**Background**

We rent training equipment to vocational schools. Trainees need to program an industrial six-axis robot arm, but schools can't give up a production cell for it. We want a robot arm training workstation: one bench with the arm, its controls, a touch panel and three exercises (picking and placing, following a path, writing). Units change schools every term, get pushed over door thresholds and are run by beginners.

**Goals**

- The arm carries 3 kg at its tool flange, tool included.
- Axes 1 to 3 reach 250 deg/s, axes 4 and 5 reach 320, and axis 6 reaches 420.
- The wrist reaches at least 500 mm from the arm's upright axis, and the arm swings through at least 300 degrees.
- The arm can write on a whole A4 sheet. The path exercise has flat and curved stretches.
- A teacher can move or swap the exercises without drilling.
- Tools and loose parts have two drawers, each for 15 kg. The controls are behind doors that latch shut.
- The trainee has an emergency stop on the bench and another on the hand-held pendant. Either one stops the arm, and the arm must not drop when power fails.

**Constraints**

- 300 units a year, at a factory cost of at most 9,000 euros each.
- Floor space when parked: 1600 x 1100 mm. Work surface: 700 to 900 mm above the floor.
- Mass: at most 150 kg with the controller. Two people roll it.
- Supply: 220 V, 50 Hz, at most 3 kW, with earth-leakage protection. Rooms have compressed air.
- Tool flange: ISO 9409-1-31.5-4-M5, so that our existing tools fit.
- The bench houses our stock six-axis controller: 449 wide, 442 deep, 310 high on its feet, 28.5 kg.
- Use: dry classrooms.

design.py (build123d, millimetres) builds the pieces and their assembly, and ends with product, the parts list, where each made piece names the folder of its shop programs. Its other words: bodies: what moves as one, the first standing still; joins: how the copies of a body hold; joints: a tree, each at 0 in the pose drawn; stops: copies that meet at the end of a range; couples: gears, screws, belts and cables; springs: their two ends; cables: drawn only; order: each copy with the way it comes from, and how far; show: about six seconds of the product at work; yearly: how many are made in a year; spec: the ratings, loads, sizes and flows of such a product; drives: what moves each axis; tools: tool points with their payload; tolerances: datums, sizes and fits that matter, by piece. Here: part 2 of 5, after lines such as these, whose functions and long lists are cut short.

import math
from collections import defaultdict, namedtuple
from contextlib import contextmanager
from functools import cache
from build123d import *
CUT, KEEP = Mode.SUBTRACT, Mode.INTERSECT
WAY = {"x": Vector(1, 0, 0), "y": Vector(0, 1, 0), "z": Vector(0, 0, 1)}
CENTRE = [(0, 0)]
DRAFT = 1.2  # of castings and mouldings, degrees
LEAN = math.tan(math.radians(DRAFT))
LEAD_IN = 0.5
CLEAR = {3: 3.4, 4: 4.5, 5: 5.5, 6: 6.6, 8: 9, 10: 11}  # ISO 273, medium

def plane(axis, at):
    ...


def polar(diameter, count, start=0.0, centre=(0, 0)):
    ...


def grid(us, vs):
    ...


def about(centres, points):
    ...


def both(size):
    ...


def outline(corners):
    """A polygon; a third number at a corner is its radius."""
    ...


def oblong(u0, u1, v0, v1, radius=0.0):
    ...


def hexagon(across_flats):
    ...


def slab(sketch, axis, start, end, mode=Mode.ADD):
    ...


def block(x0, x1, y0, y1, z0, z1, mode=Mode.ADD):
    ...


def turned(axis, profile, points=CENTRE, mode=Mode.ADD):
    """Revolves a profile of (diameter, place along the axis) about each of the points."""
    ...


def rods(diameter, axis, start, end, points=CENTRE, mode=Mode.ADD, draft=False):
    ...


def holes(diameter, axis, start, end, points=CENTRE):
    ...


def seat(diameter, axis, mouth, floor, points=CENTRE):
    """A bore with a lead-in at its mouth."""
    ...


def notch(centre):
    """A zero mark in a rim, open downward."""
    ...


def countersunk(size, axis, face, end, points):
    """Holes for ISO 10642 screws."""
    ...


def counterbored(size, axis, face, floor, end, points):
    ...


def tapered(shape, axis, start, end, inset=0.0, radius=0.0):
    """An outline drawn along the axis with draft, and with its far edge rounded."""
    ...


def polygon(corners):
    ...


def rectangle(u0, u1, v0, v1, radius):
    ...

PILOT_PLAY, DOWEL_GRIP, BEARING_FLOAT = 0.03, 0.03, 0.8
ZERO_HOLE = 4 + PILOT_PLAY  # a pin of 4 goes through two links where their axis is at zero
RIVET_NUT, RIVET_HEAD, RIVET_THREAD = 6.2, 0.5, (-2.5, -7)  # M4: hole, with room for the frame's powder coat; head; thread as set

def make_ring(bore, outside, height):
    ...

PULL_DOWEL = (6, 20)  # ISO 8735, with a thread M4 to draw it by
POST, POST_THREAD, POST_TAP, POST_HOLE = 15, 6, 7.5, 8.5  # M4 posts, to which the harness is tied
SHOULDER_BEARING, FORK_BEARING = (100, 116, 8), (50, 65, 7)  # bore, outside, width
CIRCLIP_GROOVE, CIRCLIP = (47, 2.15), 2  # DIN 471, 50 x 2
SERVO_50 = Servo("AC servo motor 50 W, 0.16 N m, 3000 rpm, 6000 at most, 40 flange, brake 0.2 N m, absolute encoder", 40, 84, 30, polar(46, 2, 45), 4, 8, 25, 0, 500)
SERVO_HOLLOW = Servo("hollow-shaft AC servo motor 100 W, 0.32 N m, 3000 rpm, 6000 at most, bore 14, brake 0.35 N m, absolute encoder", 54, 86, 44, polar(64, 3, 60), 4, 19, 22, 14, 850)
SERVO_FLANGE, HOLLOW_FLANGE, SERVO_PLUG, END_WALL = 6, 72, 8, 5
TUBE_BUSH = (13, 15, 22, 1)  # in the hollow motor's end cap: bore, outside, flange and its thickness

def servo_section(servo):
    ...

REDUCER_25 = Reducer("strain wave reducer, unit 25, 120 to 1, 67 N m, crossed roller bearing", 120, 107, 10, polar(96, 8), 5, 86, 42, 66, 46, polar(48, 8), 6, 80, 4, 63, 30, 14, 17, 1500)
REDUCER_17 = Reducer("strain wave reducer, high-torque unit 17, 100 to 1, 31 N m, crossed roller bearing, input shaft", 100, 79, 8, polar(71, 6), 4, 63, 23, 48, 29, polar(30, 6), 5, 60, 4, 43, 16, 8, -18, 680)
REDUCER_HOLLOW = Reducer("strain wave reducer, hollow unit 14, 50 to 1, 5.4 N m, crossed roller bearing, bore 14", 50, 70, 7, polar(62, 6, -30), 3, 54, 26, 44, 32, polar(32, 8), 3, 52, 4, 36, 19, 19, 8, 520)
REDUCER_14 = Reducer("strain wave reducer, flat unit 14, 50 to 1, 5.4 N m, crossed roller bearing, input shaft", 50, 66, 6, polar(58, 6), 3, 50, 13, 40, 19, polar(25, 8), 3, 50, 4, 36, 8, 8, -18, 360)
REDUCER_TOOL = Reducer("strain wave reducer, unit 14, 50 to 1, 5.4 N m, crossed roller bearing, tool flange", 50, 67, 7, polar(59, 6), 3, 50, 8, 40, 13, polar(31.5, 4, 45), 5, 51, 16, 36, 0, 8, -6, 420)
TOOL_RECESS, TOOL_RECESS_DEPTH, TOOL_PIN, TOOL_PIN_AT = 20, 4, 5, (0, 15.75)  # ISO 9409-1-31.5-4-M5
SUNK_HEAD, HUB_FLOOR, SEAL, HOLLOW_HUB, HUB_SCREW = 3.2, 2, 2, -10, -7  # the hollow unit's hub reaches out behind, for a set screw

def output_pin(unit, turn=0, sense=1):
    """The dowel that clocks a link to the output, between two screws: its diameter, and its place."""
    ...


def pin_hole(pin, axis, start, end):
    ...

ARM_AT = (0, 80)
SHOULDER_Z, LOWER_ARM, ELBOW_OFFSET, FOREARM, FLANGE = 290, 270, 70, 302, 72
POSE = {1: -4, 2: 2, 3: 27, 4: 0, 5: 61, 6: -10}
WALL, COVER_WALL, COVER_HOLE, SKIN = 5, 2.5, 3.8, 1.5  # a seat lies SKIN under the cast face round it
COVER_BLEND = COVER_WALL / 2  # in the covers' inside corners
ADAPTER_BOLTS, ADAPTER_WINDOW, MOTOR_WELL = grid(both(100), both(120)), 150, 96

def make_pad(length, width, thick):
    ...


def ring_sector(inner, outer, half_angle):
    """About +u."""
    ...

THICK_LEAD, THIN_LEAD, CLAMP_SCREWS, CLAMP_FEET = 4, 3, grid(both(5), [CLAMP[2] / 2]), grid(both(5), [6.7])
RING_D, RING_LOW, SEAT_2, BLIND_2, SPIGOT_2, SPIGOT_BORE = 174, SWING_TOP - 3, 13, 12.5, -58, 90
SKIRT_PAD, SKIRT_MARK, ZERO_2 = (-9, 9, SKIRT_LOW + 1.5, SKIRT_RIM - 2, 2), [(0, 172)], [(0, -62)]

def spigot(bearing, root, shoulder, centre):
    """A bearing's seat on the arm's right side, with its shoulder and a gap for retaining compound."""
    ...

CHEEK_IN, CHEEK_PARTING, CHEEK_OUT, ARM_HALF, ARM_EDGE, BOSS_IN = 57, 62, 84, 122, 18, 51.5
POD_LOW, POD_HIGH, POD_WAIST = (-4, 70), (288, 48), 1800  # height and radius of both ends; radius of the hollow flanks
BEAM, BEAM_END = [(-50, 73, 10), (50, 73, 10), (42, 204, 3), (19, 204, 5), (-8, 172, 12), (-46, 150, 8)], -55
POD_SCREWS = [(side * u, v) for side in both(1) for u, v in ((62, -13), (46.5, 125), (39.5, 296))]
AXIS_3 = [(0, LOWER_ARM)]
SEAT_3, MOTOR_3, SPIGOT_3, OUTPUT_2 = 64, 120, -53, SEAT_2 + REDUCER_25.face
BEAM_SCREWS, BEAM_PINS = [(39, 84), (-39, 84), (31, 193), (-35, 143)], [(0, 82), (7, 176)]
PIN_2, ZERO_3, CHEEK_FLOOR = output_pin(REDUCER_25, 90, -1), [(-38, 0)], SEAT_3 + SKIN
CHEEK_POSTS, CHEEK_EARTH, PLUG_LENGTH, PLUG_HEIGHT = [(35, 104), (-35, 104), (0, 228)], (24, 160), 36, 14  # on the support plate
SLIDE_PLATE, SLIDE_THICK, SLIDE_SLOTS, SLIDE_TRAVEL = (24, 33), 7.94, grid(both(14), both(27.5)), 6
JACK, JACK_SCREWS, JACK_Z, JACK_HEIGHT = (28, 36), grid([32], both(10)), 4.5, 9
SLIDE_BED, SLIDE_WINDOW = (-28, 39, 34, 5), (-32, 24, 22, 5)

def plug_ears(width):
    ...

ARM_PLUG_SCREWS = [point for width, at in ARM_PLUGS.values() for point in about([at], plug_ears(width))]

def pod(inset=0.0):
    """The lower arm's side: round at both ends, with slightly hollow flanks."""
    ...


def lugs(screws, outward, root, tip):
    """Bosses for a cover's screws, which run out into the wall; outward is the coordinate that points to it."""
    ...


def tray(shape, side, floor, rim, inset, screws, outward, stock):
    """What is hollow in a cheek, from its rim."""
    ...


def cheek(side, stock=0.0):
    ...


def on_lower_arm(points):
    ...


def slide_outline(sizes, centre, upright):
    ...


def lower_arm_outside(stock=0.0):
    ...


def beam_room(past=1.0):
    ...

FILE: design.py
def make_lower_arm():
    with BuildPart() as arm:
        add(lower_arm_outside())
        add(beam_room(), mode=CUT)
        seat(REDUCER_25.output, "y", CHEEK_IN, OUTPUT_2)
        holes(62, "y", SEAT_3 + 3, SEAT_3)
        holes(CLEAR[6], "y", CHEEK_IN, SEAT_3 + 3, REDUCER_25.taps)
        pin_hole(PIN_2, "y", CHEEK_IN, SEAT_3)
        holes(ZERO_HOLE, "y", CHEEK_IN, CHEEK_FLOOR, ZERO_2)
        holes(REDUCER_17.flange + 1, "y", SEAT_3 + 3, SEAT_3, AXIS_3)
        seat(REDUCER_17.body, "y", SEAT_3, BOSS_IN, AXIS_3)
        holes(REDUCER_17.screw, "y", SEAT_3, BOSS_IN, about(AXIS_3, REDUCER_17.bolts))
        slab(slide_outline(SLIDE_BED, MOTOR_3, True), "y", SEAT_3 + 3, SEAT_3, CUT)
        holes(4, "y", SEAT_3, CHEEK_IN - 1, on_lower_arm(SLIDE_SLOTS))
        holes(3, "y", SEAT_3, CHEEK_IN - 1, on_lower_arm(JACK_SCREWS))
        holes(3, "y", CHEEK_OUT, CHEEK_OUT - 8, POD_SCREWS)
        holes(5, "y", BEAM_END, BEAM_END + 14, BEAM_SCREWS)
        pin = PULL_DOWEL[0] - DOWEL_GRIP
        turned("y", [(0, BEAM_END), (pin, BEAM_END), (pin, BEAM_END + 12), (0, BEAM_END + 12 + 0.3 * pin)], BEAM_PINS, CUT)
    return arm.part


@cache
def support_outside(stock=0.0):
    with BuildPart() as body:
        add(cheek(-1, stock))
        rods(2 * POD_LOW[1] - 6, "y", -SEAT_3, SPIGOT_2 - SHOULDER_BEARING[2] - 3.5, [(0, POD_LOW[0])], draft=True)
        add(tapered(polygon(BEAM), "y", -CHEEK_IN, BEAM_END + stock, 1.1))
        rods(SHOULDER_BEARING[1] - 5, "y", -CHEEK_OUT, -BOSS_IN, mode=CUT, draft=True)
        add(tapered(rectangle(-24, 24, MOTOR_3 - 28, MOTOR_3 + 26, 10), "y", -SEAT_3 - 3, -BOSS_IN), mode=CUT)  # the way to motor 3
    return body.part


def make_support_plate():
    with BuildPart() as plate:
        add(support_outside())
        seat(SHOULDER_BEARING[1] + PILOT_PLAY, "y", -CHEEK_IN, SPIGOT_2 - SHOULDER_BEARING[2] - BEARING_FLOAT)
        seat(FORK_BEARING[1] + PILOT_PLAY, "y", -BOSS_IN, SPIGOT_3 - FORK_BEARING[2] - BEARING_FLOAT, AXIS_3)
        holes(FORK_BEARING[1] - 5, "y", -BOSS_IN, -SEAT_3 - 3, AXIS_3)
        counterbored(5, "y", -SEAT_3 - 3, -SEAT_3, BEAM_END, BEAM_SCREWS)
        holes(PULL_DOWEL[0] - DOWEL_GRIP, "y", -SEAT_3 - 3, BEAM_END, BEAM_PINS)
        holes(3, "y", -CHEEK_OUT, 8 - CHEEK_OUT, POD_SCREWS)
        holes(4, "y", -CHEEK_FLOOR, -BOSS_IN, CHEEK_POSTS + [CHEEK_EARTH])
        holes(3, "y", -CHEEK_FLOOR, 6 - CHEEK_FLOOR, ARM_PLUG_SCREWS)
        holes(ZERO_HOLE, "y", -BOSS_IN, -CHEEK_FLOOR, about(AXIS_3, ZERO_3))
    return plate.part


def make_arm_plug(width, _):
    length, height = PLUG_LENGTH, PLUG_HEIGHT
    with BuildPart() as plug:  # the two halves are drawn as one, latched
        slab(oblong(*both(width / 2), *both(length / 2), 1), "z", 0, height)
        slab(oblong(*both(width / 2 + 7.5), 8, 16, 3), "z", 0, 2)
        block(-4, 4, -8, 8, height, height + 2.5)
        holes(CLEAR[3], "z", 0, 2, plug_ears(width))
    return plug.part


def make_side_cover(shape, rim, face, inset, edge, screws, outward, hollow=True):
    """A round-edged cover with a well for each screw, whose boss runs out into the wall; without hollow, the shape that the mould's cavity has."""
    with BuildPart() as cover:
        add(tapered(shape, "y", rim, face, inset, edge))
        if hollow:
            with BuildPart(mode=CUT) as room:
                add(tapered(shape, "y", rim, face - COVER_WALL, inset + COVER_WALL, edge - COVER_WALL))
                add(lugs(screws, outward, face, rim), mode=CUT)
                fillet([root for root in room.edges(Select.NEW) if root.center().Y > rim + 0.01], COVER_BLEND)
        turned("y", [(0, rim), (COVER_HOLE, rim), (COVER_HOLE, rim + COVER_WALL), (6.2, rim + COVER_WALL), (6.2 + LEAN * (face - rim), face), (0, face)], screws, CUT)
    return cover.part


def make_lower_arm_cover(hollow=True):
    return make_side_cover(pod, CHEEK_OUT, ARM_HALF, LEAN * (CHEEK_OUT - CHEEK_PARTING), ARM_EDGE, POD_SCREWS, 0, hollow)


def make_motor_plate():
    with BuildPart() as plate:
        slab(oblong(*both(SLIDE_PLATE[0]), *both(SLIDE_PLATE[1]), 5), "z", 0, SLIDE_THICK)
        seat(SERVO_50.pilot, "z", 0, SLIDE_THICK)
        holes(SERVO_50.screw, "z", 0, SLIDE_THICK, SERVO_50.bolts)
        with BuildSketch():
            with Locations(*SLIDE_SLOTS):
                SlotCenterToCenter(SLIDE_TRAVEL, CLEAR[4])
        extrude(amount=SLIDE_THICK, mode=CUT)
    return plate.part


def make_tension_block():
    with BuildPart() as jack:
        block(*JACK, -15, 15, 0, JACK_HEIGHT)
        holes(CLEAR[3], "z", 0, JACK_HEIGHT, JACK_SCREWS)
        holes(4, "x", *JACK, [(0, JACK_Z)])
    return jack.part


ELBOW_DAMPER, DAMPER_HALF = [(21, 0), (41, 0), (39, 22), (27, 20)], 49
SHOULDER_DAMPER, WEDGE_HALF = [(22, 0), (22, -11.5), (39, -5.5), (39, 0)], 40  # a wedge of 90 Shore A under each edge of the beam, which lands flat on the shoulder's neck


def make_elbow_damper():
    with BuildPart() as damper:
        slab(outline(ELBOW_DAMPER), "y", *both(DAMPER_HALF))
    return damper.part


BACK_DAMPER, BACK_DAMPER_AT = (22, 80, 12), 22  # on the beam's rear slope, that far down from its top


def beam_slope():
    top, foot = (Vector(u, 0, v) for u, v, _ in BEAM[3:5])
    down = (foot - top).normalized()
    return Location(Plane(top + down * BACK_DAMPER_AT, -down, WAY["y"].cross(down))) * Rot(DRAFT, 0, 0)


def make_back_damper():
    return make_pad(*BACK_DAMPER)


def make_shoulder_damper():
    with BuildPart() as damper:
        slab(outline(SHOULDER_DAMPER), "y", *both(WEDGE_HALF))
    return damper.part


# Elbow housing and its hood, about axis 3
ELBOW_HALF, ELBOW_FRONT, ELBOW_NECK_D, ELBOW_NECK, AXIS_4 = 46, 93, 84, 121, [(0, ELBOW_OFFSET)]
ELBOW_SIDE = [(-80, 58), (-41, -22, 30), (0, -50, 40), (47, -17, 35), (42, 23, 8), (ELBOW_FRONT, 26, 8), (ELBOW_FRONT, 131)]
SEAM = Location((0, 0, 84), (0, -23, 0))  # the plane on which the hood lies
HOOD, HOOD_HALF, HOOD_LIP, LIP_HEIGHT = [(-84, -12), (101, -12), (96, 14, 14), (-64, 82, 38)], 44, (-86, 104, 50.5), 3
HOOD_SKIRT, SKIRT_IN, SKIRT_OUT = [(-80, 0), (-77, -15, 4), (20, -55, 30), (66, -82, 6), (100, 0)], 46.9, 50.1
SKIRT_BLEND = 0.8  # at the skirt's root, clear of the housing
HOOD_SCREWS, HOOD_HOLES, HOOD_PAD = [(72, 101), (-64, 46), (70, 45)], grid([46], both(24)), 10
SEAT_4, WEB_4, SPIN_4, OUTPUT_3, HEADS_3, ELBOW_BORE, NECK_BORE = 94, 14, 60, SEAT_3 + REDUCER_17.thick - REDUCER_17.face, 37, 40, 76
PIN_3, ELBOW_POST, HUB_WAY, ZERO_4 = output_pin(REDUCER_17), (-69, 0), [(SEAT_4 + HUB_SCREW, ELBOW_OFFSET)], (0, ELBOW_OFFSET - ELBOW_NECK_D / 2)
STOP_BLOCK, STOP_BODY, STOP_TOOTH, TOOTH_PAD = (27.5, 37.5, 38), 13, (3.5, 21), (8, 6, 2)  # of axis 4: radii and half angle; the tooth's half width and top


def under_seam(point):
    return (SEAM.inverse() * Pos(point[0], 0, point[1])).position


def hood_pad(screw):
    """How far out the machined pad lies that the hood's skirt is screwed to."""
    return round(SKIRT_IN - 0.1 - LEAN * under_seam(screw).Z / 2, 1)


@cache
def elbow_outside(stock=0.0):
    with BuildPart() as body:
        for side in both(1):
            add(tapered(polygon(ELBOW_SIDE), "y", 0, side * ELBOW_HALF, radius=3))
        turned("x", [(0, 80), (ELBOW_NECK_D + 2, 80), (ELBOW_NECK_D, ELBOW_NECK), (ELBOW_NECK_D - 12, ELBOW_NECK + 0.5), (0, ELBOW_NECK + 0.5)], AXIS_4)
        for side, screw in grid(both(1), HOOD_SCREWS):
            rods(HOOD_PAD, "y", side * (ELBOW_HALF - 1), side * (hood_pad(screw) + stock / 3), [screw], draft=True)
        roof = [(-60, stock - LEAN * 60 * bool(stock)), (0, stock), (60, stock - LEAN * 60 * bool(stock)), (60, 60), (-60, 60)]
        add(SEAM * Solid.extrude((plane("x", -120) * outline(roof)).face(), (240, 0, 0)), mode=CUT)
    return body.part


def post_boss(top):
    return SEAM * Solid.make_box(20, 14, 13 + top, Plane((ELBOW_POST[0] - 14, -7, -13)))


@cache
def elbow_room(past=1.0):
    inside, back = ELBOW_HALF - WALL, SEAT_4 - WEB_4 - SKIN
    with BuildPart() as room:
        slab(polygon(ELBOW_SIDE)(WALL + 0.7), "y", *both(inside))
        add(SEAM * Solid.make_box(171, 2 * inside, 12 + past, Plane((-76, -inside, -12))))
        add(post_boss(past), mode=CUT)
        block(back, ELBOW_NECK, *both(ELBOW_HALF), 0, 200, CUT)
        rods(58, "y", HEADS_3 - SKIN, ELBOW_HALF, mode=CUT)
        rods(ELBOW_BORE, "y", 0, SPIGOT_3 - FORK_BEARING[2] - past)
        rods(SERVO_HOLLOW.pilot - 6, "x", back - 1, SEAT_4 + 3, AXIS_4)
        rods(NECK_BORE - 4, "x", SEAT_4 + SKIN, ELBOW_NECK + past, AXIS_4)
    return room.part


def on_axis_4(points, turn=0):
    return [(p.X, ELBOW_OFFSET + p.Y) for p in (Vector(q).rotate(Axis.Z, turn) for q in points)]


def make_elbow_housing():
    with BuildPart() as housing:
        add(elbow_outside())
        spigot(FORK_BEARING, -ELBOW_HALF, SPIGOT_3, CENTRE)
        add(elbow_room(), mode=CUT)
        seat(REDUCER_17.output, "y", ELBOW_HALF, OUTPUT_3)
        counterbored(5, "y", HEADS_3 - 3, HEADS_3, OUTPUT_3, REDUCER_17.taps)
        pin_hole(PIN_3, "y", OUTPUT_3, HEADS_3 - SKIN)
        holes(4, "y", OUTPUT_3, HEADS_3 - SKIN)  # earth
        holes(ZERO_HOLE, "y", -ELBOW_HALF, WALL - ELBOW_HALF, ZERO_3)
        add(SEAM * Solid.make_cylinder(2, POST_HOLE, Plane((*ELBOW_POST, -POST_HOLE))), mode=CUT)
        holes(CLEAR[3], "y", -ELBOW_HALF, 0, HUB_WAY)  # the key's way to the wave generator's set screw
        slab(notch(ZERO_4), "x", ELBOW_NECK + 1, ELBOW_NECK - 4, CUT)
        holes(NECK_BORE, "x", ELBOW_NECK + 1, SEAT_4, AXIS_4)
        seat(REDUCER_HOLLOW.pilot, "x", SEAT_4, SEAT_4 - REDUCER_HOLLOW.back - 0.5, AXIS_4)
        seat(SERVO_HOLLOW.pilot, "x", SEAT_4 - WEB_4, SEAT_4, AXIS_4)
        holes(HOLLOW_FLANGE + 2, "x", SEAT_4 - WEB_4 - 3, SEAT_4 - WEB_4, AXIS_4)
        holes(REDUCER_HOLLOW.screw, "x", SEAT_4, SEAT_4 - WEB_4, on_axis_4(REDUCER_HOLLOW.bolts))
        holes(SERVO_HOLLOW.screw, "x", SEAT_4, SEAT_4 - WEB_4, on_axis_4(SERVO_HOLLOW.bolts, SPIN_4))
        for side in both(1):
            holes(3, "y", side * SKIRT_OUT, side * (ELBOW_HALF - WALL), HOOD_SCREWS)
    return housing.part


def stop_tooth():
    return oblong(STOP_BLOCK[0] - 2, STOP_BLOCK[1] + 2, *both(STOP_TOOTH[0]))


def make_stop_block():
    with BuildPart() as stop:
        slab(stop_tooth(), "z", 0, STOP_TOOTH[1])
        slab(ring_sector(*STOP_BLOCK), "z", 0, STOP_TOOTH[1], KEEP)
        slab(ring_sector(*STOP_BLOCK), "z", 0, STOP_BODY)
        holes(CLEAR[3], "z", 0, STOP_BODY, REDUCER_HOLLOW.bolts[:2])
    return stop.part


def hump(side_view, half, edge, inset=0.0):
    """A cover's body, standing on z = 0: its side view drawn across, with draft and rounded flanks."""
    with BuildPart() as body:
        slab(polygon(side_view)(inset), "y", *both(half))
        slab(outline([(inset - half, 0), (half - inset, 0), (half - inset - 100 * LEAN, 100), (inset - half + 100 * LEAN, 100)]), "x", -150, 150, KEEP)
        flanks = [body.faces().sort_by(Axis.Y)[k] for k in (0, -1)]
        fillet([e for face in flanks for e in face.edges() if e.center().Z > 0.01], edge - inset)
    return body.part


def skirt_face(depth):
    """How far out the hood's skirt lies at that depth under the seam."""
    return SKIRT_OUT - LEAN * depth / 2


def make_elbow_hood(hollow=True, drilled=True):
    """In the seam's plane; without hollow, the shape that the mould's cavity has."""
    with BuildPart() as hood:
        add(hump(HOOD, HOOD_HALF, 7))
        add(tapered(rectangle(*HOOD_LIP[:2], *both(HOOD_LIP[2]), 6), "z", 0, LIP_HEIGHT, radius=1.5))
        fillet(hood.edges(Select.NEW).filter_by_position(Axis.Z, LIP_HEIGHT - 0.01, LIP_HEIGHT + 0.01), COVER_BLEND)
        if hollow:
            add(hump(HOOD, HOOD_HALF, 7, COVER_WALL), mode=CUT)
            for side in both(1):
                with BuildPart():
                    slab(outline([(side * SKIRT_IN, 0), (side * SKIRT_OUT, 0), (side * skirt_face(90), -90), (side * (SKIRT_IN + SKIRT_OUT - skirt_face(90)), -90)]), "x", -100, 120)
                    slab(outline(HOOD_SKIRT), "y", -60, 60, KEEP)
            fillet([root for root in hood.edges().filter_by(Axis.X) if abs(abs(root.center().Y) - SKIRT_IN) + abs(root.center().Z) < 0.01], SKIRT_BLEND)
        if drilled:
            holes(CLEAR[3], "y", -60, 60, [(p.X, p.Z) for p in map(under_seam, HOOD_SCREWS)])
            holes(4, "z", 0, 60, HOOD_HOLES)
    return hood.part


# Forearm, about the wrist centre
FORK_R, FORK_BACK, FORK_ROOT, FORK_GAP, FORK_HALF, FOREARM_HALF, FOREARM_EDGE = 43, -176, -82, 35, 53, 72, 9
COLLAR_D, COLLAR, FORK_SCREWS, AIR_PORT = 80, -179, grid((-160, -56), both(33.5)), (-120, 0)
SEAT_5, MOTOR_5, HEADS_4, ROOT_HOLE, TUBE_D, TUBE_SEAT, TUBE_LENGTH = 42, -112.5, -168, 40, TUBE_BUSH[0], -169.5, 141
CABLE_WINDOW, STOP_4, PIN_4, FORK_FLOOR, FORK_POST, FORK_EARTH = (-160, -88, -24, 24, 10), (-32.5, 0), output_pin(REDUCER_HOLLOW), -SEAT_5 - 2, (-72, 9), (-62, -17)
OUTPUT_4, OUTPUT_5, BEARING_5 = SEAT_4 + REDUCER_HOLLOW.face - FOREARM, SEAT_5 + REDUCER_14.thick - REDUCER_14.face, -37
PORT_PLATE, PORT_SHEET, PORT_SEAT, PORT_SCREWS = (-144, -109, 15, 5), 4.76, FORK_R - 1, [(-114, -10), (-139, 10)]  # the air port's flange: its ends, half width and corners
PORT_WINDOW = (-140, -113, -6.5, 6.5, 3.5)  # the flange goes on with its elbow and hose fitted


def fork_side(inset=0.0):
    r, back, corner = FORK_R - inset, FORK_BACK + inset, 16 - inset
    with BuildSketch() as shape:
        add(outline([(back, -r, corner), (0, -r), (0, r), (back, r, corner)]))
        Circle(r)
    return shape.sketch


@cache
def forearm_outside(stock=0.0):
    with BuildPart() as body:
        for side in both(1):
            add(tapered(fork_side, "y", 0, side * (FORK_HALF + stock)))
            add(tray(fork_side, side, SEAT_5 + 2, FORK_HALF, WALL + 0.8, FORK_SCREWS, 1, stock), mode=CUT)
        turned("x", [(0, COLLAR), (COLLAR_D, COLLAR), (COLLAR_D + 2, FORK_BACK + 8), (0, FORK_BACK + 8)])
    return body.part


@cache
def forearm_room(past=1.0):
    reach = FORK_R + past
    with BuildPart() as room:
        slab(oblong(FORK_ROOT, reach + 10, *both(FORK_GAP), 8), "z", *both(reach))
        slab(oblong(HEADS_4 + SKIN, FORK_ROOT - WALL - 1, *both(FORK_R - WALL - 1), 10), "y", *both(FORK_GAP))
        slab(slide_outline(SLIDE_WINDOW, MOTOR_5, False), "y", 0, SEAT_5 + 2 + past)
        slab(oblong(*CABLE_WINDOW), "y", 0, -SEAT_5 - 2 - past)  # the cables' way to the right cheek
        rods(ROOT_HOLE, "x", FORK_ROOT - 12, FORK_ROOT + 1)  # the driver's way to the screws of axis 4
    return room.part


def on_forearm(points):
    return [(MOTOR_5 + u, v) for u, v in points]


def heads_seat():
    return oblong(HEADS_4, HEADS_4 + 20, -27, 27, 8)


def tilt_screw_way():
    """Where a driver reaches the tilt cover's lower screws through the cheeks"""
    point = Vector(TILT_SCREWS[0]).rotate(Axis.Z, -POSE[5])
    return round(point.X), round(point.Y)


def port_outline(grow=0.0):
    back, front, half, radius = PORT_PLATE
    return oblong(back - grow, front + grow, *both(half + grow), radius + grow)


def make_forearm():
    with BuildPart() as arm:
        add(forearm_outside())
        add(forearm_room(), mode=CUT)
        seat(REDUCER_HOLLOW.output, "x", COLLAR, OUTPUT_4)
        holes(5, "x", COLLAR, HEADS_4, [STOP_4])
        seat(TUBE_D + 0.1, "x", OUTPUT_4, TUBE_SEAT)
        turned("x", [(0, TUBE_SEAT), (TUBE_D - 2, TUBE_SEAT), (TUBE_D - 2, HEADS_4 - 1), (TUBE_D, HEADS_4), (0, HEADS_4)], mode=CUT)
        pin_hole(PIN_4, "x", OUTPUT_4, HEADS_4)
        slab(notch((0, -COLLAR_D / 2)), "x", COLLAR, FORK_BACK, CUT)
        holes(CLEAR[3], "x", OUTPUT_4, HEADS_4, REDUCER_HOLLOW.taps)
        slab(heads_seat(), "y", -SEAT_5 - 3, ROOT_HOLE / 2, CUT)
        holes(REDUCER_14.flange + 1, "y", SEAT_5 + 3, SEAT_5)
        seat(REDUCER_14.body, "y", SEAT_5, FORK_GAP)
        holes(REDUCER_14.screw, "y", SEAT_5, FORK_GAP, REDUCER_14.bolts)
        slab(slide_outline(SLIDE_BED, MOTOR_5, False), "y", SEAT_5 + 3, SEAT_5, CUT)
        holes(4, "y", SEAT_5, FORK_GAP - 2, on_forearm(SLIDE_SLOTS))
        holes(3, "y", SEAT_5, FORK_GAP, on_forearm(JACK_SCREWS))
        seat(FORK_BEARING[1], "y", FORK_FLOOR, -FORK_GAP)  # bored through, so that the outer ring floats
        holes(4, "y", FORK_FLOOR, -FORK_GAP, [FORK_POST, FORK_EARTH] + WRIST_STOP_SCREWS)
        for side in both(1):
            holes(3, "y", side * FORK_HALF, side * (FORK_HALF - 8), FORK_SCREWS)
        holes(7.5, "y", *both(SEAT_5 + 3), [tilt_screw_way()])
        slab(port_outline(0.5), "z", FORK_R + 1, PORT_SEAT, CUT)
        slab(oblong(*PORT_WINDOW), "z", FORK_R, FORK_R - WALL - 2, CUT)
        holes(3, "z", FORK_R, FORK_R - WALL - 2, PORT_SCREWS)
    return arm.part


def make_port_plate():
    with BuildPart() as plate:
        slab(port_outline(), "z", 0, PORT_SHEET)
        holes(12, "z", 0, PORT_SHEET, [AIR_PORT])
        countersunk(3, "z", PORT_SHEET, 0, PORT_SCREWS)
    return plate.part


def make_forearm_cover(hollow=True):
    return make_side_cover(fork_side, FORK_HALF, FOREARM_HALF, LEAN * FORK_HALF, FOREARM_EDGE, FORK_SCREWS, 1, hollow)


TUBE_LEAD, TUBE_LEAD_ANGLE, TUBE_EASE = 1.5, 15, 0.3  # the lead-in for the O-ring and the lip seal, to ISO 3601-2, and the bore's eased mouth
TUBE_TIP = TUBE_D - 2 * TUBE_LEAD * math.tan(math.radians(TUBE_LEAD_ANGLE))


def make_cable_tube():
    bore = TUBE_D - 2
    end = [(bore, TUBE_EASE), (bore + 2 * TUBE_EASE, 0), (TUBE_TIP, 0), (TUBE_D, TUBE_LEAD)]
    with BuildPart() as sleeve:  # both ends are alike, so that it goes in either way round; the free one is greased, and slides through the O-ring, the lip seal and the bush
        turned("z", end + [(diameter, TUBE_LENGTH - z) for diameter, z in reversed(end)])
    return sleeve.part


# The stop of axis 5, under the right cover: a dog on the connecting ring meets a padded plate
WRIST_STOP_AT, WRIST_SHEET, DOG_SHEET, DOG_HUB, DOG_TOOTH, WRIST_PAD = 122.5, 4.76, 3.42, 25.5, (36, 5), (8, 4.5, 3)
WRIST_STOP_SCREWS, WRIST_SPACER, ZERO_5 = grid([-41], both(11)), (4.3, 8, 5), [(-DOG_HUB - 0.75, 0)]


def wrist_stop_face(radius):
    """A point of the plate's upper face, on which a pad lies."""
    return tuple(Vector(radius, DOG_TOOTH[1] + WRIST_PAD[2]).rotate(Axis.Z, WRIST_STOP_AT))[:2]


def make_wrist_stop():
    upper = [wrist_stop_face(DOG_HUB - 2), (*wrist_stop_face(DOG_TOOTH[0] + 0.5), 0.5), (-36, 20, 4), (-48, 17, 4)]
    with BuildPart() as plate:
        slab(outline(upper + [(u, -v, *radius) for u, v, *radius in upper[::-1]]), "z", 0, WRIST_SHEET)
        holes(2 * DOG_HUB + 3, "z", 0, WRIST_SHEET)
        holes(5, "z", 0, WRIST_SHEET, ZERO_5)
        holes(CLEAR[4] + 0.5, "z", 0, WRIST_SHEET, WRIST_STOP_SCREWS)
    return plate.part


def make_wrist_dog():
    with BuildPart() as dog:
        rods(2 * DOG_HUB, "z", 0, DOG_SHEET)
        slab(oblong(0, DOG_TOOTH[0], *both(DOG_TOOTH[1]), 1), "z", 0, DOG_SHEET)
        holes(RING_BORE + 2, "z", 0, DOG_SHEET)
        holes(5, "z", 0, DOG_SHEET, ZERO_5)
        holes(CLEAR[3], "z", 0, DOG_SHEET, RING_SCREWS)
    return dog.part


# Tilt housing, about the wrist centre
TILT_HALF, TILT_R, TILT_SEAM, TILT_END, NOSE_D, NOSE = 33.5, 41, -34, -48, 67, FLANGE - REDUCER_TOOL.face
TILT_COVER, TILT_SCREWS = [(-40, -12), (40, -12), (37.5, 38, 15), (-37.5, 38, 15)], grid([-42], both(24))
SEAT_6, WEB_6, HEADS_5, RING_PILOT, RING_SCREWS, TILT_RIM = 28, 8, 24, 34, polar(41.5, 4, 45), (30.5, 36, 4)
PIN_5, TILT_EARTH = output_pin(REDUCER_14), (26.3, -12)
NOSE_DOT, DOT_AT, DOT_TURN = (3, 1.5), (NOSE - 5, 0), 45  # a drilled dot in the nose: diameter and depth


def tilt_side(inset=0.0):
    with BuildSketch() as shape:
        Circle(TILT_R - inset)
        add(outline([(TILT_END - 3 + inset, inset + 1.5 - TILT_R), (0, inset - TILT_R), (0, TILT_R - inset), (TILT_END - 3 + inset, TILT_R - 1.5 - inset)]))
    return shape.sketch


@cache
def tilt_outside(stock=0.0):
    with BuildPart() as body:
        for side in both(1):
            add(tapered(tilt_side, "y", 0, side * TILT_HALF, radius=3))
        turned("x", [(0, 10), (NOSE_D - 0.4, 10), (NOSE_D - 0.4, NOSE + stock), (0, NOSE + 1.5 * stock)])
    return body.part


@cache
def tilt_room(past=1.0):
    with BuildPart() as room:
        slab(oblong(-27, HEADS_5 - SKIN, -32, 32, 8), "x", SEAT_6 - SKIN - 9, TILT_END - 3 - past)
        slab(oblong(-23.5, HEADS_5 - SKIN, -25, 25, 8), "x", SEAT_6 - SKIN, 0)
        rods(SERVO_50.pilot - 6, "x", 0, NOSE)
        rods(REDUCER_TOOL.pilot - 5, "x", SEAT_6 + WEB_6 + SKIN, NOSE + 2 + past)
    return room.part


def tilt_rim():
    return oblong(*both(TILT_RIM[0]), *both(TILT_RIM[1]), TILT_RIM[2])


def motor_6_bed():
    return oblong(-22, 22, -22, 22, 8)


def make_tilt_housing():
    with BuildPart() as housing:
        add(tilt_outside())
        block(TILT_SEAM, TILT_END - 10, -50, 50, -50, 50, CUT)
        slab(tilt_rim(), "x", TILT_SEAM, TILT_END)
        add(tilt_room(), mode=CUT)
        seat(REDUCER_14.output, "y", TILT_HALF, OUTPUT_5)
        holes(CLEAR[3], "y", OUTPUT_5, HEADS_5, REDUCER_14.taps)
        pin_hole(PIN_5, "y", OUTPUT_5, HEADS_5)
        holes(RING_PILOT - 2, "y", HEADS_5 - 3, HEADS_5)
        holes(4, "x", TILT_END, TILT_END + POST_TAP, [TILT_EARTH])
        slab(notch((0, 0.2 - NOSE_D / 2)), "x", NOSE, NOSE - 4, CUT)
        with Locations(Rot(DOT_TURN, 0, 0)):
            holes(NOSE_DOT[0], "y", NOSE_D / 2, NOSE_D / 2 - NOSE_DOT[1], [DOT_AT])
        holes(FORK_BEARING[0] + 5, "y", -TILT_HALF, RING_FACE)
        seat(RING_PILOT, "y", RING_FACE, -24)
        holes(3, "y", -TILT_HALF, -23, RING_SCREWS)
        seat(REDUCER_TOOL.pilot, "x", NOSE, SEAT_6 + WEB_6)
        seat(SERVO_50.pilot, "x", SEAT_6, NOSE)
        slab(motor_6_bed(), "x", SEAT_6 - 3, SEAT_6, CUT)
        holes(SERVO_50.screw, "x", SEAT_6, SEAT_6 + WEB_6, polar(46, 2, 135))
        holes(REDUCER_TOOL.screw, "x", NOSE, NOSE - 8, REDUCER_TOOL.bolts)
        for side in both(1):
            holes(3, "y", side * TILT_RIM[0], side * 20, TILT_SCREWS)
    return housing.part


def tilt_cover_face():
    return TILT_HALF - LEAN * (TILT_SEAM - TILT_SCREWS[0][0])


def make_tilt_cover(hollow=True, drilled=True):
    """Standing on its rim, with x along the housing's z."""
    with BuildPart() as cover:
        add(hump(TILT_COVER, TILT_HALF, 5))
        if hollow:
            add(hump(TILT_COVER, TILT_HALF, 5, COVER_WALL), mode=CUT)
        for side in both(1) * drilled:
            countersunk(3, "y", side * (tilt_cover_face() + 0.08), side * 28, [(v, TILT_SEAM - u) for u, v in TILT_SCREWS])
    return cover.part


# A cable tie holds the three leads that axis 5 twists flat on the side of motor 6
TIE_X, TIE, TIE_HEAD, TIE_LEADS = -17.3, (2.5, 1), (5, 4.7, 3.6), grid([-(SERVO_50.side + THIN_LEAD) / 2], (-THIN_LEAD, 0, THIN_LEAD))


def make_cable_tie():
    with BuildSketch() as bundle:
        corners = [tuple(vertex)[:2] for vertex in servo_section(SERVO_50).vertices()]
        corners = sorted(corners + [(-SERVO_50.side / 2 - THIN_LEAD, v) for v in both(1.3 * THIN_LEAD)], key=lambda p: math.atan2(p[1], p[0]))
        add(outline(corners))
    with BuildPart() as tie:
        slab(offset(bundle.sketch, TIE[1], mode=Mode.PRIVATE), "x", *both(TIE[0] / 2))
        block(*both(TIE_HEAD[1] / 2), *both(TIE_HEAD[0] / 2), -SERVO_50.side / 2 - TIE_HEAD[2], -SERVO_50.side / 2)
        slab(bundle.sketch, "x", *both(TIE[0]), CUT)
    return tie.part


RING_FACE, RING_END, RING_BORE, RING_FIT = SKIN - TILT_HALF, -49, 28, FORK_BEARING[0] + 0.01

def make_connecting_ring():
    bore, width = RING_FIT, FORK_BEARING[2]
    groove, pilot = BEARING_5 - width, RING_PILOT - PILOT_PLAY
    with BuildPart() as ring:
        turned("y", [(RING_BORE, -28), (pilot - 1, -28), (pilot, -28.5), (pilot, RING_FACE), (bore + 4, RING_FACE), (bore + 4, BEARING_5), (bore, BEARING_5), (bore, groove), (CIRCLIP_GROOVE[0], groove),
                     (CIRCLIP_GROOVE[0], groove - CIRCLIP_GROOVE[1]), (bore, groove - CIRCLIP_GROOVE[1]), (bore, RING_END + LEAD_IN), (bore - 1, RING_END), (RING_BORE, RING_END)])
        holes(CLEAR[3], "y", RING_FACE, RING_END, RING_SCREWS)
    return ring.part


# Tool: an angle bracket with a sprung suction cup, whose rod is drawn fixed at full length
TOOL_HALF, TOOL_PLATE, TOOL_LEG, TOOL_END, CUP_Z, CUP_TIP, TOOL_AIR = 17.5, FLANGE + 10, (32, 48), 134, 40, 194, 116
TOOL_SIDE = [(FLANGE, -20), (TOOL_PLATE, -20), (TOOL_PLATE, TOOL_LEG[0], 8), (TOOL_END, TOOL_LEG[0]), (TOOL_END, TOOL_LEG[1]), (FLANGE + 14, TOOL_LEG[1]), (FLANGE, TOOL_LEG[1] - 14)]


def tool_nose():
    return outline([(FLANGE - 5, -TOOL_HALF), (TOOL_END - 10, -TOOL_HALF), (TOOL_END, -8), (TOOL_END, 8), (TOOL_END - 10, TOOL_HALF), (FLANGE - 5, TOOL_HALF)])


def make_tool_bracket():
    with BuildPart() as bracket:
        slab(outline(TOOL_SIDE), "y", *both(TOOL_HALF))
        slab(tool_nose(), "z", -30, 70, KEEP)
        rods(TOOL_RECESS - PILOT_PLAY, "x", FLANGE, FLANGE - 3)
        holes(CLEAR[5], "x", FLANGE, TOOL_PLATE, REDUCER_TOOL.taps)
        holes(TOOL_PIN - DOWEL_GRIP, "x", FLANGE, TOOL_PLATE, [TOOL_PIN_AT])
        holes(8, "x", TOOL_END, TOOL_END - 11, [(0, CUP_Z)])
        turned("x", [(0, TOOL_END), (6.8, TOOL_END), (6.8, TOOL_AIR - 4), (0, TOOL_AIR - 6)], [(0, CUP_Z)], CUT)
        holes(5, "z", *TOOL_LEG, [(TOOL_AIR, 0)])  # plugged in front
    return bracket.part


def make_cup_buffer():
    with BuildPart() as buffer:
        turned("z", [(5.1, -9), (8, -9), (8, 0), (11, 0), (11, 33), (9, 33), (9, 38), (5.1, 38)])
        slab(hexagon(12), "z", 0, 4)
        holes(5.1, "z", -9, 38)
    return buffer.part


def make_cup_rod():
    with BuildPart() as rod:
        turned("z", [(2.5, 0), (5.1, 0), (5.1, 50), (8, 50), (8, 53), (2.5, 53)])
    return rod.part


def make_suction_cup():
    length = CUP_TIP - TOOL_END
    with BuildPart() as cup:
        turned("z", [(2.5, 53), (9, 53), (9, 55.5), (15, length - 0.8), (15, length), (13.5, length), (2.5, 56)])
    return cup.part


def make_pen():
    """It screws in where the cup does, for the writing and path lessons, and lies in the right drawer"""
    length = CUP_TIP - TOOL_END
    with BuildPart() as pen:  # its sprung refill is drawn fixed
        slab(hexagon(12), "z", 0, 40)
        turned("z", [(0, -9), (8, -9), (8, 44), (2.4, 50), (2.4, length - 3), (0.7, length), (0, length)])
    return pen.part


# ---------------------------------------------------------------- sheet metal
SHEET, CORNER_GAP = 0.91, 0.6
SHEET_BREAK = 0.2  # on cut edges that a hand meets


def strip(path, thickness, radius):
    """The section of a sheet whose middle follows the path; a third number at a corner is its own inside radius."""
    points, sides = [Vector(p[:2]) for p in path], ([], [])
    for k, point in enumerate(points):
        a = (point - points[k - 1] if k else points[1] - point).normalized()
        b = (points[k + 1] - point).normalized() if k < len(points) - 1 else a
        left, turn = Vector(-a.Y - b.Y, a.X + b.X) / (1 + a.dot(b)) * thickness / 2, a.cross(b).Z
        inside = path[k][2] if len(path[k]) == 3 else radius
        for corners, way in zip(sides, both(1)):
            corners.append((*tuple(point + left * way)[:2], *[inside + thickness * (turn * way < 0)] * (abs(turn) > 1e-6)))
    return outline(sides[0] + sides[1][::-1])


def brush_edges(sheet, thickness):
    """Breaks the edges between a sheet's cut faces and its two skins."""
    cut = [edge for face in sheet.faces() if 2 * face.area < thickness * sum(edge.length for edge in face.edges()) for edge in face.edges()]
    chamfer([edge for edge in cut if cut.count(edge) == 1], SHEET_BREAK)


def pan(width, height, thickness, depth):
    """A sheet on z = 0 with its four edges folded up."""
    for axis, span, run in (("y", width, height), ("x", height, width)):
        edge, middle = (span - thickness) / 2, thickness / 2
        slab(strip([(-edge, depth), (-edge, middle), (edge, middle), (edge, depth)], thickness, thickness), axis, *both(run / 2 - 2 * thickness - CORNER_GAP))


# ---------------------------------------------------------------- the bench
FRAME_X, FRAME_Y, FRAME_LOW, FRAME_TOP, TUBE, TUBE_WALL = 700, 465, 126.35, 790, 40, 1.2
POST_X, POST_Y, INNER_X, INNER_Y = FRAME_X - TUBE / 2, FRAME_Y - TUBE / 2, FRAME_X - TUBE, FRAME_Y - TUBE
SILL, LINTEL, MID_RAIL = FRAME_LOW + TUBE, FRAME_TOP - TUBE, (522, 552)
LOW_RAILS, TOP_RAILS = SILL - TUBE / 2, FRAME_TOP - TUBE / 2
BAY, BAY_X, GAP = INNER_X - TUBE / 2, (INNER_X + TUBE / 2) / 2, 2
PLANK, PLANK_GAP, PLANK_THICK, PLANKS, END_CAP = 80, 0.5, 20, 12, 5  # the gap takes up the section's scatter of 0.3
TOP = FRAME_TOP + PLANK_THICK
PLANK_Y = [PLANK * (k - (PLANKS - 1) / 2) for k in range(PLANKS)]
EDGE_BOLT_X, FRONT_BUSH, FRONT_HOLES, REAR_BUSH, REAR_HOLES = 630, 25, [490], 45, [-525, -22]  # the rear holes let the arm's plugs through
HEAD_WAY, SLEEVE, SLEEVE_WAY, PLANK_HOLE, PLANK_SCREWS = 11.5, (13, 18), 21, 5, [(-POST_X, -20), (POST_X, 20)]
FRONT_DEPTH, PIVOT, CATCH_SCREWS, CATCH_DEPTH = 18, (12, 7), both(23), 16
PIVOT_X, CATCH_Y = BAY / 2 - GAP - PIVOT[0], FRONT_DEPTH + CATCH_DEPTH / 2
BOLT_D, BOLT_WAY, BOLT_THROW, BOLT_AT, BOLT_RISE, BOLT_STUDS = 6, 7.5, 10, 33, 9, grid(both(12), [16])  # a drop bolt holds each left leaf
SLIDE_Z, SLIDE_RAIL, SLIDE_DEEP, SLIDE_OPENS, SLIDE_FIXED, SLIDE_MOVING = 620, 20, 12.7, 280, (40, 260), (70, 340)
HEAVY_WALL, REAR_SCREWS, PILOT = 2, [bay + x for bay in both(BAY_X) for x in (-280, 0, 280)], 3.3
ARM_BOLTS = [(ARM_AT[0] + v, ARM_AT[1] - u) for u, v in ADAPTER_BOLTS]


def tube(axis, length, u=TUBE, v=TUBE, wall=TUBE_WALL):
    with BuildSketch() as section:
        RectangleRounded(u, v, 2 * wall)
        RectangleRounded(u - 2 * wall, v - 2 * wall, wall, mode=CUT)
    slab(section.sketch, axis, *both(length / 2))


def make_corner_post():
    with BuildPart() as post:
        tube("z", FRAME_TOP - FRAME_LOW)
    return post.part


def make_centre_post():
    with BuildPart() as post:
        tube("z", LINTEL - SILL)
    return post.part


def sunk_screw_holes(points):
    """A screw goes up through a tube's lower wall, and bears on the upper one."""
    holes(CLEAR[6], "z", 0, TUBE / 2, points)
    holes(HEAD_WAY, "z", 0, -TUBE / 2, points)


def rear_pilots():
    holes(PILOT, "y", TUBE / 2, TUBE / 2 - TUBE_WALL, grid(REAR_SCREWS, [0]))


def make_front_top_rail(side=-1):
    with BuildPart() as rail:
        tube("x", 2 * INNER_X)
        sunk_screw_holes(grid(both(EDGE_BOLT_X), [side * (PLANK_Y[-1] - POST_Y)]))
        if side > 0:
            rear_pilots()
    return rail.part


def make_rear_top_rail():
    return make_front_top_rail(1)


def make_front_sill():
    with BuildPart() as rail:
        tube("x", 2 * INNER_X)
        bays = grid(both(BAY_X), [-TUBE / 2])
        holes(RIVET_NUT, "z", 0, TUBE / 2, about(bays, grid(both(PIVOT_X), [PIVOT[1]]) + grid(CATCH_SCREWS, [CATCH_Y])))
        holes(BOLT_WAY, "z", 0, TUBE / 2, about(bays, [(-BOLT_AT, SHEET + BOLT_RISE)]))
    return rail.part


def make_rear_sill():
    with BuildPart() as rail:
        tube("x", 2 * INNER_X)
        rear_pilots()
    return rail.part


def make_mid_rail():
    half = (MID_RAIL[1] - MID_RAIL[0]) / 2
    with BuildPart() as rail:
        tube("x", BAY, v=2 * half)
        holes(RIVET_NUT, "z", 0, -half, grid(both(PIVOT_X), [PIVOT[1] - TUBE / 2]))
    return rail.part


def make_cross_rail():
    with BuildPart() as rail:
        tube("y", 2 * INNER_Y)
    return rail.part


def make_top_side_rail():
    with BuildPart() as rail:
        tube("y", 2 * INNER_Y)
        holes(RIVET_NUT, "z", 0, TUBE / 2, grid([0], [y + PLANK_SCREWS[1][1] for y in PLANK_Y[1:-1]]))
    return rail.part


def make_robot_bearer():
    with BuildPart() as rail:
        tube("y", 2 * INNER_Y, wall=HEAVY_WALL)
        holes(SLEEVE[1], "z", *both(TUBE / 2), grid([0], {y for _, y in ARM_BOLTS}))
    return rail.part


def make_bolt_sleeve():
    return make_ring(*SLEEVE, TUBE + PLANK_THICK)


def make_slide_rail():
    with BuildPart() as rail:
        tube("y", 2 * INNER_Y, SLIDE_RAIL, SLIDE_RAIL)
        holes(RIVET_NUT, "x", 0, SLIDE_RAIL / 2, [(y - INNER_Y, 0) for y in SLIDE_FIXED])
    return rail.part


PANEL_SHEET, PANEL_DEPTH, PANEL_PLAY, PANEL_SET, CABLE_ENTRY = 0.76, 12, 0.3, 1, (333, 230, 96, 48)
PANEL_Z = (SILL + LINTEL) / 2


def entry_opening(grow=0.0):
    y, z, length, height = CABLE_ENTRY
    return Pos(-y, z - PANEL_Z) * oblong(*both(length / 2 + grow), *both(height / 2 + grow), 20 + grow)


def make_side_panel(entry=False):
    with BuildPart() as panel:
        pan(2 * INNER_Y - PANEL_PLAY, LINTEL - SILL - PANEL_PLAY, PANEL_SHEET, PANEL_DEPTH)
        if entry:
            slab(entry_opening(), "z", 0, PANEL_SHEET, CUT)
    return panel.part


# The fixed emergency stop, to its data sheet
EMERGENCY_STOP_D = 22  # threaded body in the hole
EMERGENCY_STOP_COLLAR = 29.5  # collar diameter
EMERGENCY_STOP_COLLAR_H = 11  # collar height
EMERGENCY_STOP_HEAD = 40  # mushroom head diameter
EMERGENCY_STOP_HEAD_H = 19  # head height
EMERGENCY_STOP_RISE = 39  # head's top above the panel, without a key
EMERGENCY_STOP_TRAVEL = 5  # travel to the latch
EMERGENCY_STOP_KEY_D = 0  # lock barrel in the head, 0 for twist release
EMERGENCY_STOP_PANEL = 2  # panel thickness that it is drawn for
EMERGENCY_STOP_MAX_PANEL = 5  # thickest panel
EMERGENCY_STOP_NUT = 29  # fixing ring diameter
EMERGENCY_STOP_NUT_H = 6  # fixing ring height
EMERGENCY_STOP_DEEP = 47  # depth behind the panel's front, without solder tabs
EMERGENCY_STOP_BLOCK_W = 10  # width of one contact block
EMERGENCY_STOP_BLOCK_L = 38  # length of the contact blocks
EMERGENCY_STOP_BLOCKS = 2  # contact blocks side by side
EMERGENCY_STOP_SCREW = 5.5  # head of a terminal screw, turned from behind (0: solder tabs)
EMERGENCY_STOP_TERM_W = 0  # solder tab's width (0: screw terminals)
EMERGENCY_STOP_TERM_T = 0  # solder tab's thickness
EMERGENCY_STOP_TERM_L = 0  # solder tab's length


def make_emergency_stop_body():
    with BuildPart() as body:
        Cylinder(EMERGENCY_STOP_COLLAR / 2, EMERGENCY_STOP_COLLAR_H, align=(Align.CENTER, Align.CENTER, Align.MIN))
        fillet(body.edges().group_by(Axis.Z)[-1], 1.2)
        Cylinder(EMERGENCY_STOP_D / 2, EMERGENCY_STOP_MAX_PANEL + EMERGENCY_STOP_NUT_H + 2, rotation=(180, 0, 0), align=(Align.CENTER, Align.CENTER, Align.MIN))
        with Locations((0, 0, EMERGENCY_STOP_COLLAR_H)):
            Cylinder(0.41 * EMERGENCY_STOP_D + 0.15, 2 * EMERGENCY_STOP_TRAVEL + 2, mode=Mode.SUBTRACT)  # the head's stem slides here
    return body.part


def make_emergency_stop_head():
    with BuildPart() as head:
        with Locations((0, 0, EMERGENCY_STOP_RISE - EMERGENCY_STOP_HEAD_H / 2)):
            Cylinder(EMERGENCY_STOP_HEAD / 2, EMERGENCY_STOP_HEAD_H)
        fillet(head.edges().group_by(Axis.Z)[-1], 0.5 * EMERGENCY_STOP_HEAD_H)
        fillet(head.edges().group_by(Axis.Z)[0], 1.5)
        with Locations((0, 0, EMERGENCY_STOP_COLLAR_H - 0.8)):
            Cylinder(0.41 * EMERGENCY_STOP_D, EMERGENCY_STOP_RISE - EMERGENCY_STOP_COLLAR_H - 2, align=(Align.CENTER, Align.CENTER, Align.MIN))
        if EMERGENCY_STOP_KEY_D:
            with Locations((0, 0, EMERGENCY_STOP_RISE - 1)):
                Cylinder(EMERGENCY_STOP_KEY_D / 2, 5, align=(Align.CENTER, Align.CENTER, Align.MIN))
            with Locations((0, 0, EMERGENCY_STOP_RISE + 4)):
                Box(2, 0.55 * EMERGENCY_STOP_KEY_D, 6, mode=Mode.SUBTRACT)  # keyway
        else:
            with BuildSketch(Plane.XY.offset(EMERGENCY_STOP_RISE)):  # arrows that show the way to turn
                for a in (0, 120, 240):
                    SlotArc(CenterArc((0, 0), 0.19 * EMERGENCY_STOP_HEAD, a, 60), 0.035 * EMERGENCY_STOP_HEAD)
                    with Locations(Location((0.19 * EMERGENCY_STOP_HEAD * math.cos(math.radians(a)), 0.19 * EMERGENCY_STOP_HEAD * math.sin(math.radians(a)), 0), (0, 0, a + 30))):
                        RegularPolygon(0.07 * EMERGENCY_STOP_HEAD, 3)
            extrude(amount=-0.7, mode=Mode.SUBTRACT)
    return head.part


def make_emergency_stop_nut():
    with BuildPart() as nut:
        with Locations((0, 0, -EMERGENCY_STOP_PANEL - EMERGENCY_STOP_NUT_H / 2)):
            Cylinder(EMERGENCY_STOP_NUT / 2, EMERGENCY_STOP_NUT_H)
            with PolarLocations(EMERGENCY_STOP_NUT / 2, 12):
                Cylinder(0.05 * EMERGENCY_STOP_NUT, EMERGENCY_STOP_NUT_H, mode=Mode.SUBTRACT)
            Cylinder(EMERGENCY_STOP_D / 2, EMERGENCY_STOP_NUT_H, mode=Mode.SUBTRACT)
    return nut.part


def make_emergency_stop_contacts():
    top = -EMERGENCY_STOP_MAX_PANEL - EMERGENCY_STOP_NUT_H - 2
    with BuildPart() as contacts:
        with Locations((0, 0, top - 3)):
            Box(EMERGENCY_STOP_COLLAR, EMERGENCY_STOP_COLLAR, 6)  # coupling on the body's end
        fillet(contacts.edges().filter_by(Axis.Z), 2)
        with Locations((0, 0, (top - 6 - EMERGENCY_STOP_DEEP) / 2)):
            with GridLocations(EMERGENCY_STOP_BLOCK_W, 0, EMERGENCY_STOP_BLOCKS, 1):
                Box(EMERGENCY_STOP_BLOCK_W - 0.3, EMERGENCY_STOP_BLOCK_L, EMERGENCY_STOP_DEEP + top - 6)
        if EMERGENCY_STOP_SCREW:
            with GridLocations(EMERGENCY_STOP_BLOCK_W, EMERGENCY_STOP_BLOCK_L, EMERGENCY_STOP_BLOCKS, 2):
                with Locations((0, 0, 8 - EMERGENCY_STOP_DEEP)):
                    Box(4.5, 12, 4.5, mode=Mode.SUBTRACT)  # the wire goes in at the block's end
            with GridLocations(EMERGENCY_STOP_BLOCK_W, EMERGENCY_STOP_BLOCK_L - 10, EMERGENCY_STOP_BLOCKS, 2):
                with Locations((0, 0, -EMERGENCY_STOP_DEEP)):
                    Cylinder(EMERGENCY_STOP_SCREW / 2 + 0.5, 6, mode=Mode.SUBTRACT)
                with Locations((0, 0, 2.2 - EMERGENCY_STOP_DEEP)):
                    Cylinder(EMERGENCY_STOP_SCREW / 2, 2.4)  # terminal screw, sunk
                with Locations((0, 0, 1 - EMERGENCY_STOP_DEEP)):
                    Box(EMERGENCY_STOP_SCREW, 1, 1.6, mode=Mode.SUBTRACT)
        else:
            with Locations((0, 0, -EMERGENCY_STOP_DEEP - EMERGENCY_STOP_TERM_L / 2)):
                with GridLocations(EMERGENCY_STOP_BLOCK_W, EMERGENCY_STOP_BLOCK_L - 1.6 * EMERGENCY_STOP_TERM_W, EMERGENCY_STOP_BLOCKS, 2):
                    Box(EMERGENCY_STOP_TERM_W, EMERGENCY_STOP_TERM_T, EMERGENCY_STOP_TERM_L)
    return contacts.part


def make_entry_grommet():
    with BuildPart() as grommet:
        for grow, start, end in ((3, -PANEL_SET, 0), (0, 0, PANEL_SHEET), (0.7, PANEL_SHEET, PANEL_SHEET + 1.5)):
            slab(entry_opening(grow), "z", start, end)
        slab(entry_opening(-1.2), "z", -PANEL_SET, PANEL_DEPTH, CUT)
    return grommet.part


def make_entry_panel():
    return make_side_panel(entry=True)


def make_rear_panel(brushed=True):
    with BuildPart() as panel:
        slab(oblong(*both(BAY_X - 2), *both(TOP_RAILS - PANEL_Z + 9), 4), "z", 0, PANEL_SHEET)
        if brushed:
            brush_edges(panel, PANEL_SHEET)
        holes(CLEAR[4], "z", 0, PANEL_SHEET, grid([x - BAY_X for x in REAR_SCREWS if x > 0], both(TOP_RAILS - PANEL_Z)))
    return panel.part


FLOOR_SHEET, FLOOR_LAP, FLOOR_RAIL, FLOOR_GAUGE = 0.76, 20, 20, 185  # two rails a bay lie under the controller's and the electrical plate's feet
FLOOR, BACKPLATE_Y = SILL + FLOOR_SHEET, 250 - FRAME_Y
CONTROLLER, CONTROLLER_AT, CONTROLLER_FEET = (449, 442, 300), (-BAY_X, -150), grid(both(FLOOR_GAUGE), both(180))
BACKPLATE_BOLTS = grid((BAY_X - FLOOR_GAUGE, BAY_X + FLOOR_GAUGE), [BACKPLATE_Y + 24])
INLET_AT, INLET_FEET, FRAME_EARTH = (640, CABLE_ENTRY[0]), grid([0], both(42)), (0, 250)
INLET_BOLTS = [(INLET_AT[0] + u, INLET_AT[1] + v) for u, v in INLET_FEET]
CONTROLLER_BOLTS = [(CONTROLLER_AT[0] + u, CONTROLLER_AT[1] + v) for u, v in CONTROLLER_FEET]


def make_floor_rail():
    with BuildPart() as rail:
        tube("y", 2 * INNER_Y, FLOOR_RAIL, FLOOR_RAIL)
        sunk_screw_holes(grid([0], {y for _, y in CONTROLLER_BOLTS + BACKPLATE_BOLTS}))
    return rail.part


def make_floor():
    with BuildPart() as floor:
        block(*both(INNER_X + FLOOR_LAP), *both(INNER_Y - 1), 0, FLOOR_SHEET)
        holes(CLEAR[6], "z", 0, FLOOR_SHEET, BACKPLATE_BOLTS + INLET_BOLTS + CONTROLLER_BOLTS)
    return floor.part


# Castors: 80 wheel, 120 high
CASTOR_HEIGHT, CASTOR_BOLTS, CASTOR_IN, WHEEL_D, WHEEL_WIDTH, TRAIL, HUB, FORK_SHEET = 120, grid(both(30.75), both(25.75)), (52, 46, 104), 80, 32, 30, 40, 2.5
CASTOR_PLATE, CASTOR_TURN, RACE, RACE_D, AXLE = 100, 14, -22, 64, (-TRAIL, WHEEL_D / 2 - CASTOR_HEIGHT)


def make_castor_plate():
    with BuildPart() as plate:
        slab(oblong(-CASTOR_IN[1], CASTOR_IN[2], *both(CASTOR_PLATE / 2), 4), "z", 0, FRAME_LOW - CASTOR_HEIGHT)
        holes(6, "z", 0, FRAME_LOW - CASTOR_HEIGHT, CASTOR_BOLTS)
    return plate.part


def make_castor_top():
    with BuildPart() as top:
        slab(oblong(-38.5, 38.5, -33.5, 33.5, 6), "z", -FORK_SHEET, 0)
        holes(8.2, "z", -FORK_SHEET, 0, CASTOR_BOLTS)
        turned("z", [(0, -FORK_SHEET), (46, -FORK_SHEET), (46, RACE + 8), (RACE_D - 12, RACE + 0.1), (10, RACE + 0.1), (10, RACE - 7.2), (15, RACE - 7.2), (10, RACE - 9.5), (0, RACE - 9.5)])  # upper race and king pin
    return top.part


def make_castor_fork():
    leg, inside = (HUB + FORK_SHEET) / 2, RACE_D - 2 * FORK_SHEET
    with BuildPart() as fork:
        slab(strip([(-leg, AXLE[1] - 15), (-leg, RACE - 5.75), (leg, RACE - 5.75), (leg, AXLE[1] - 15)], FORK_SHEET, 2), "x", -50, 22)
        slab(outline([(30, RACE), (-44, RACE), (-42, AXLE[1] - 10, 8), (-20, AXLE[1] - 10, 8), (30, RACE - 28)]), "y", -30, 30, KEEP)
        turned("z", [(0, RACE - 4.6), (RACE_D - 10, RACE - 4.6), (RACE_D - 12, RACE), (0, RACE)])  # lower race
        with BuildPart():  # the fork's round back
            turned("z", [(0, RACE - 2), (RACE_D, RACE - 2, 5), (RACE_D, RACE - 32), (inside, RACE - 32), (inside, RACE - 6.8), (0, RACE - 6.8)])
            slab(outline([(-8, RACE), (40, RACE), (40, RACE - 34), (14, RACE - 34)]), "y", *both(RACE_D), KEEP)
        holes(10.2, "z", RACE - 8, RACE + 1)
        rods(8, "y", *both(leg + 9), [AXLE])
        for side in both(1):
            slab(Pos(*AXLE) * hexagon(13), "y", side * (HUB / 2 + FORK_SHEET), side * (HUB / 2 + FORK_SHEET + 5.5))
        slab(strip([(14, RACE - 28), (26, RACE - 52), (48, RACE - 70)], FORK_SHEET, 4), "y", *both(leg))  # the brake's pedal is drawn fixed, and released
    return fork.part


def make_castor_wheel():
    half, hub = WHEEL_WIDTH / 2, HUB / 2 - 0.2
    with BuildPart() as wheel:
        turned("y", [(8.2, -hub), (20, -hub), (20, -8), (48, -8), (52, -half), (WHEEL_D, -half, 12), (WHEEL_D, half, 12), (52, half), (48, 8), (20, 8), (20, hub), (8.2, hub)], [AXLE])
    return wheel.part


# Drawers and doors: the outer face is z = 0 and y is up
DRAWER_FRONT, DRAWER_Z = (BAY - 2 * GAP, LINTEL - MID_RAIL[1] - 2 * GAP), (LINTEL + MID_RAIL[1]) / 2
DRAWER_BOX, DRAWER_LOW, BOX_SHEET = (BAY - 2 * (SLIDE_DEEP + RIVET_HEAD), 420, 110), 565, 0.76
PULL, PULL_HOLE, PULL_Z, PULL_SCREWS = (110, 40), (92, 30), -4, grid(both(51), [-4])
DOOR, DOOR_Z = (BAY / 2 - GAP - 1, MID_RAIL[0] - SILL - 2 * GAP), (MID_RAIL[0] + SILL) / 2
LOUVRE, LOUVRES = (28, 9, 3.5), grid((-91, 0, 91), [14 * k - 126 for k in range(4)])
LATCH, LATCH_AT, LATCH_BARREL, LATCH_SCREWS = (30, 92, 7), (101, -4), 19, (34, -36)
LATCH_AXIS, LATCH_SQUARE, TONGUE = (LATCH_AT[0], LATCH_AT[1] + 12), 7, (FRONT_DEPTH + 1, FRONT_DEPTH + 3.5)
BOLT_X, PIVOT_D, BLIND_TAP = BOLT_AT - BAY / 2 + GAP + DOOR[0] / 2, 6, 6


def make_drawer_front():
    with BuildPart() as front:
        pan(*DRAWER_FRONT, SHEET, FRONT_DEPTH)
        slab(oblong(*both(PULL_HOLE[0] / 2), PULL_Z - PULL_HOLE[1] / 2, PULL_Z + PULL_HOLE[1] / 2, 3), "z", 0, SHEET, CUT)
        holes(CLEAR[3], "z", 0, SHEET, PULL_SCREWS)
    return front.part


def make_drawer_box():
    (width, length, height), middle = DRAWER_BOX, BOX_SHEET / 2
    edge, corner = width / 2 - middle, 2 * BOX_SHEET + CORNER_GAP
    with BuildPart() as box:
        slab(strip([(-edge, height), (-edge, middle), (edge, middle), (edge, height)], BOX_SHEET, BOX_SHEET), "y", 0, length - corner)
        slab(strip([(0, middle), (length - middle, middle), (length - middle, height)], BOX_SHEET, BOX_SHEET), "x", *both(width / 2 - corner))
        holes(CLEAR[4], "x", *both(width / 2), [(TUBE - SHEET + y, SLIDE_Z - DRAWER_LOW) for y in SLIDE_MOVING])
    return box.part
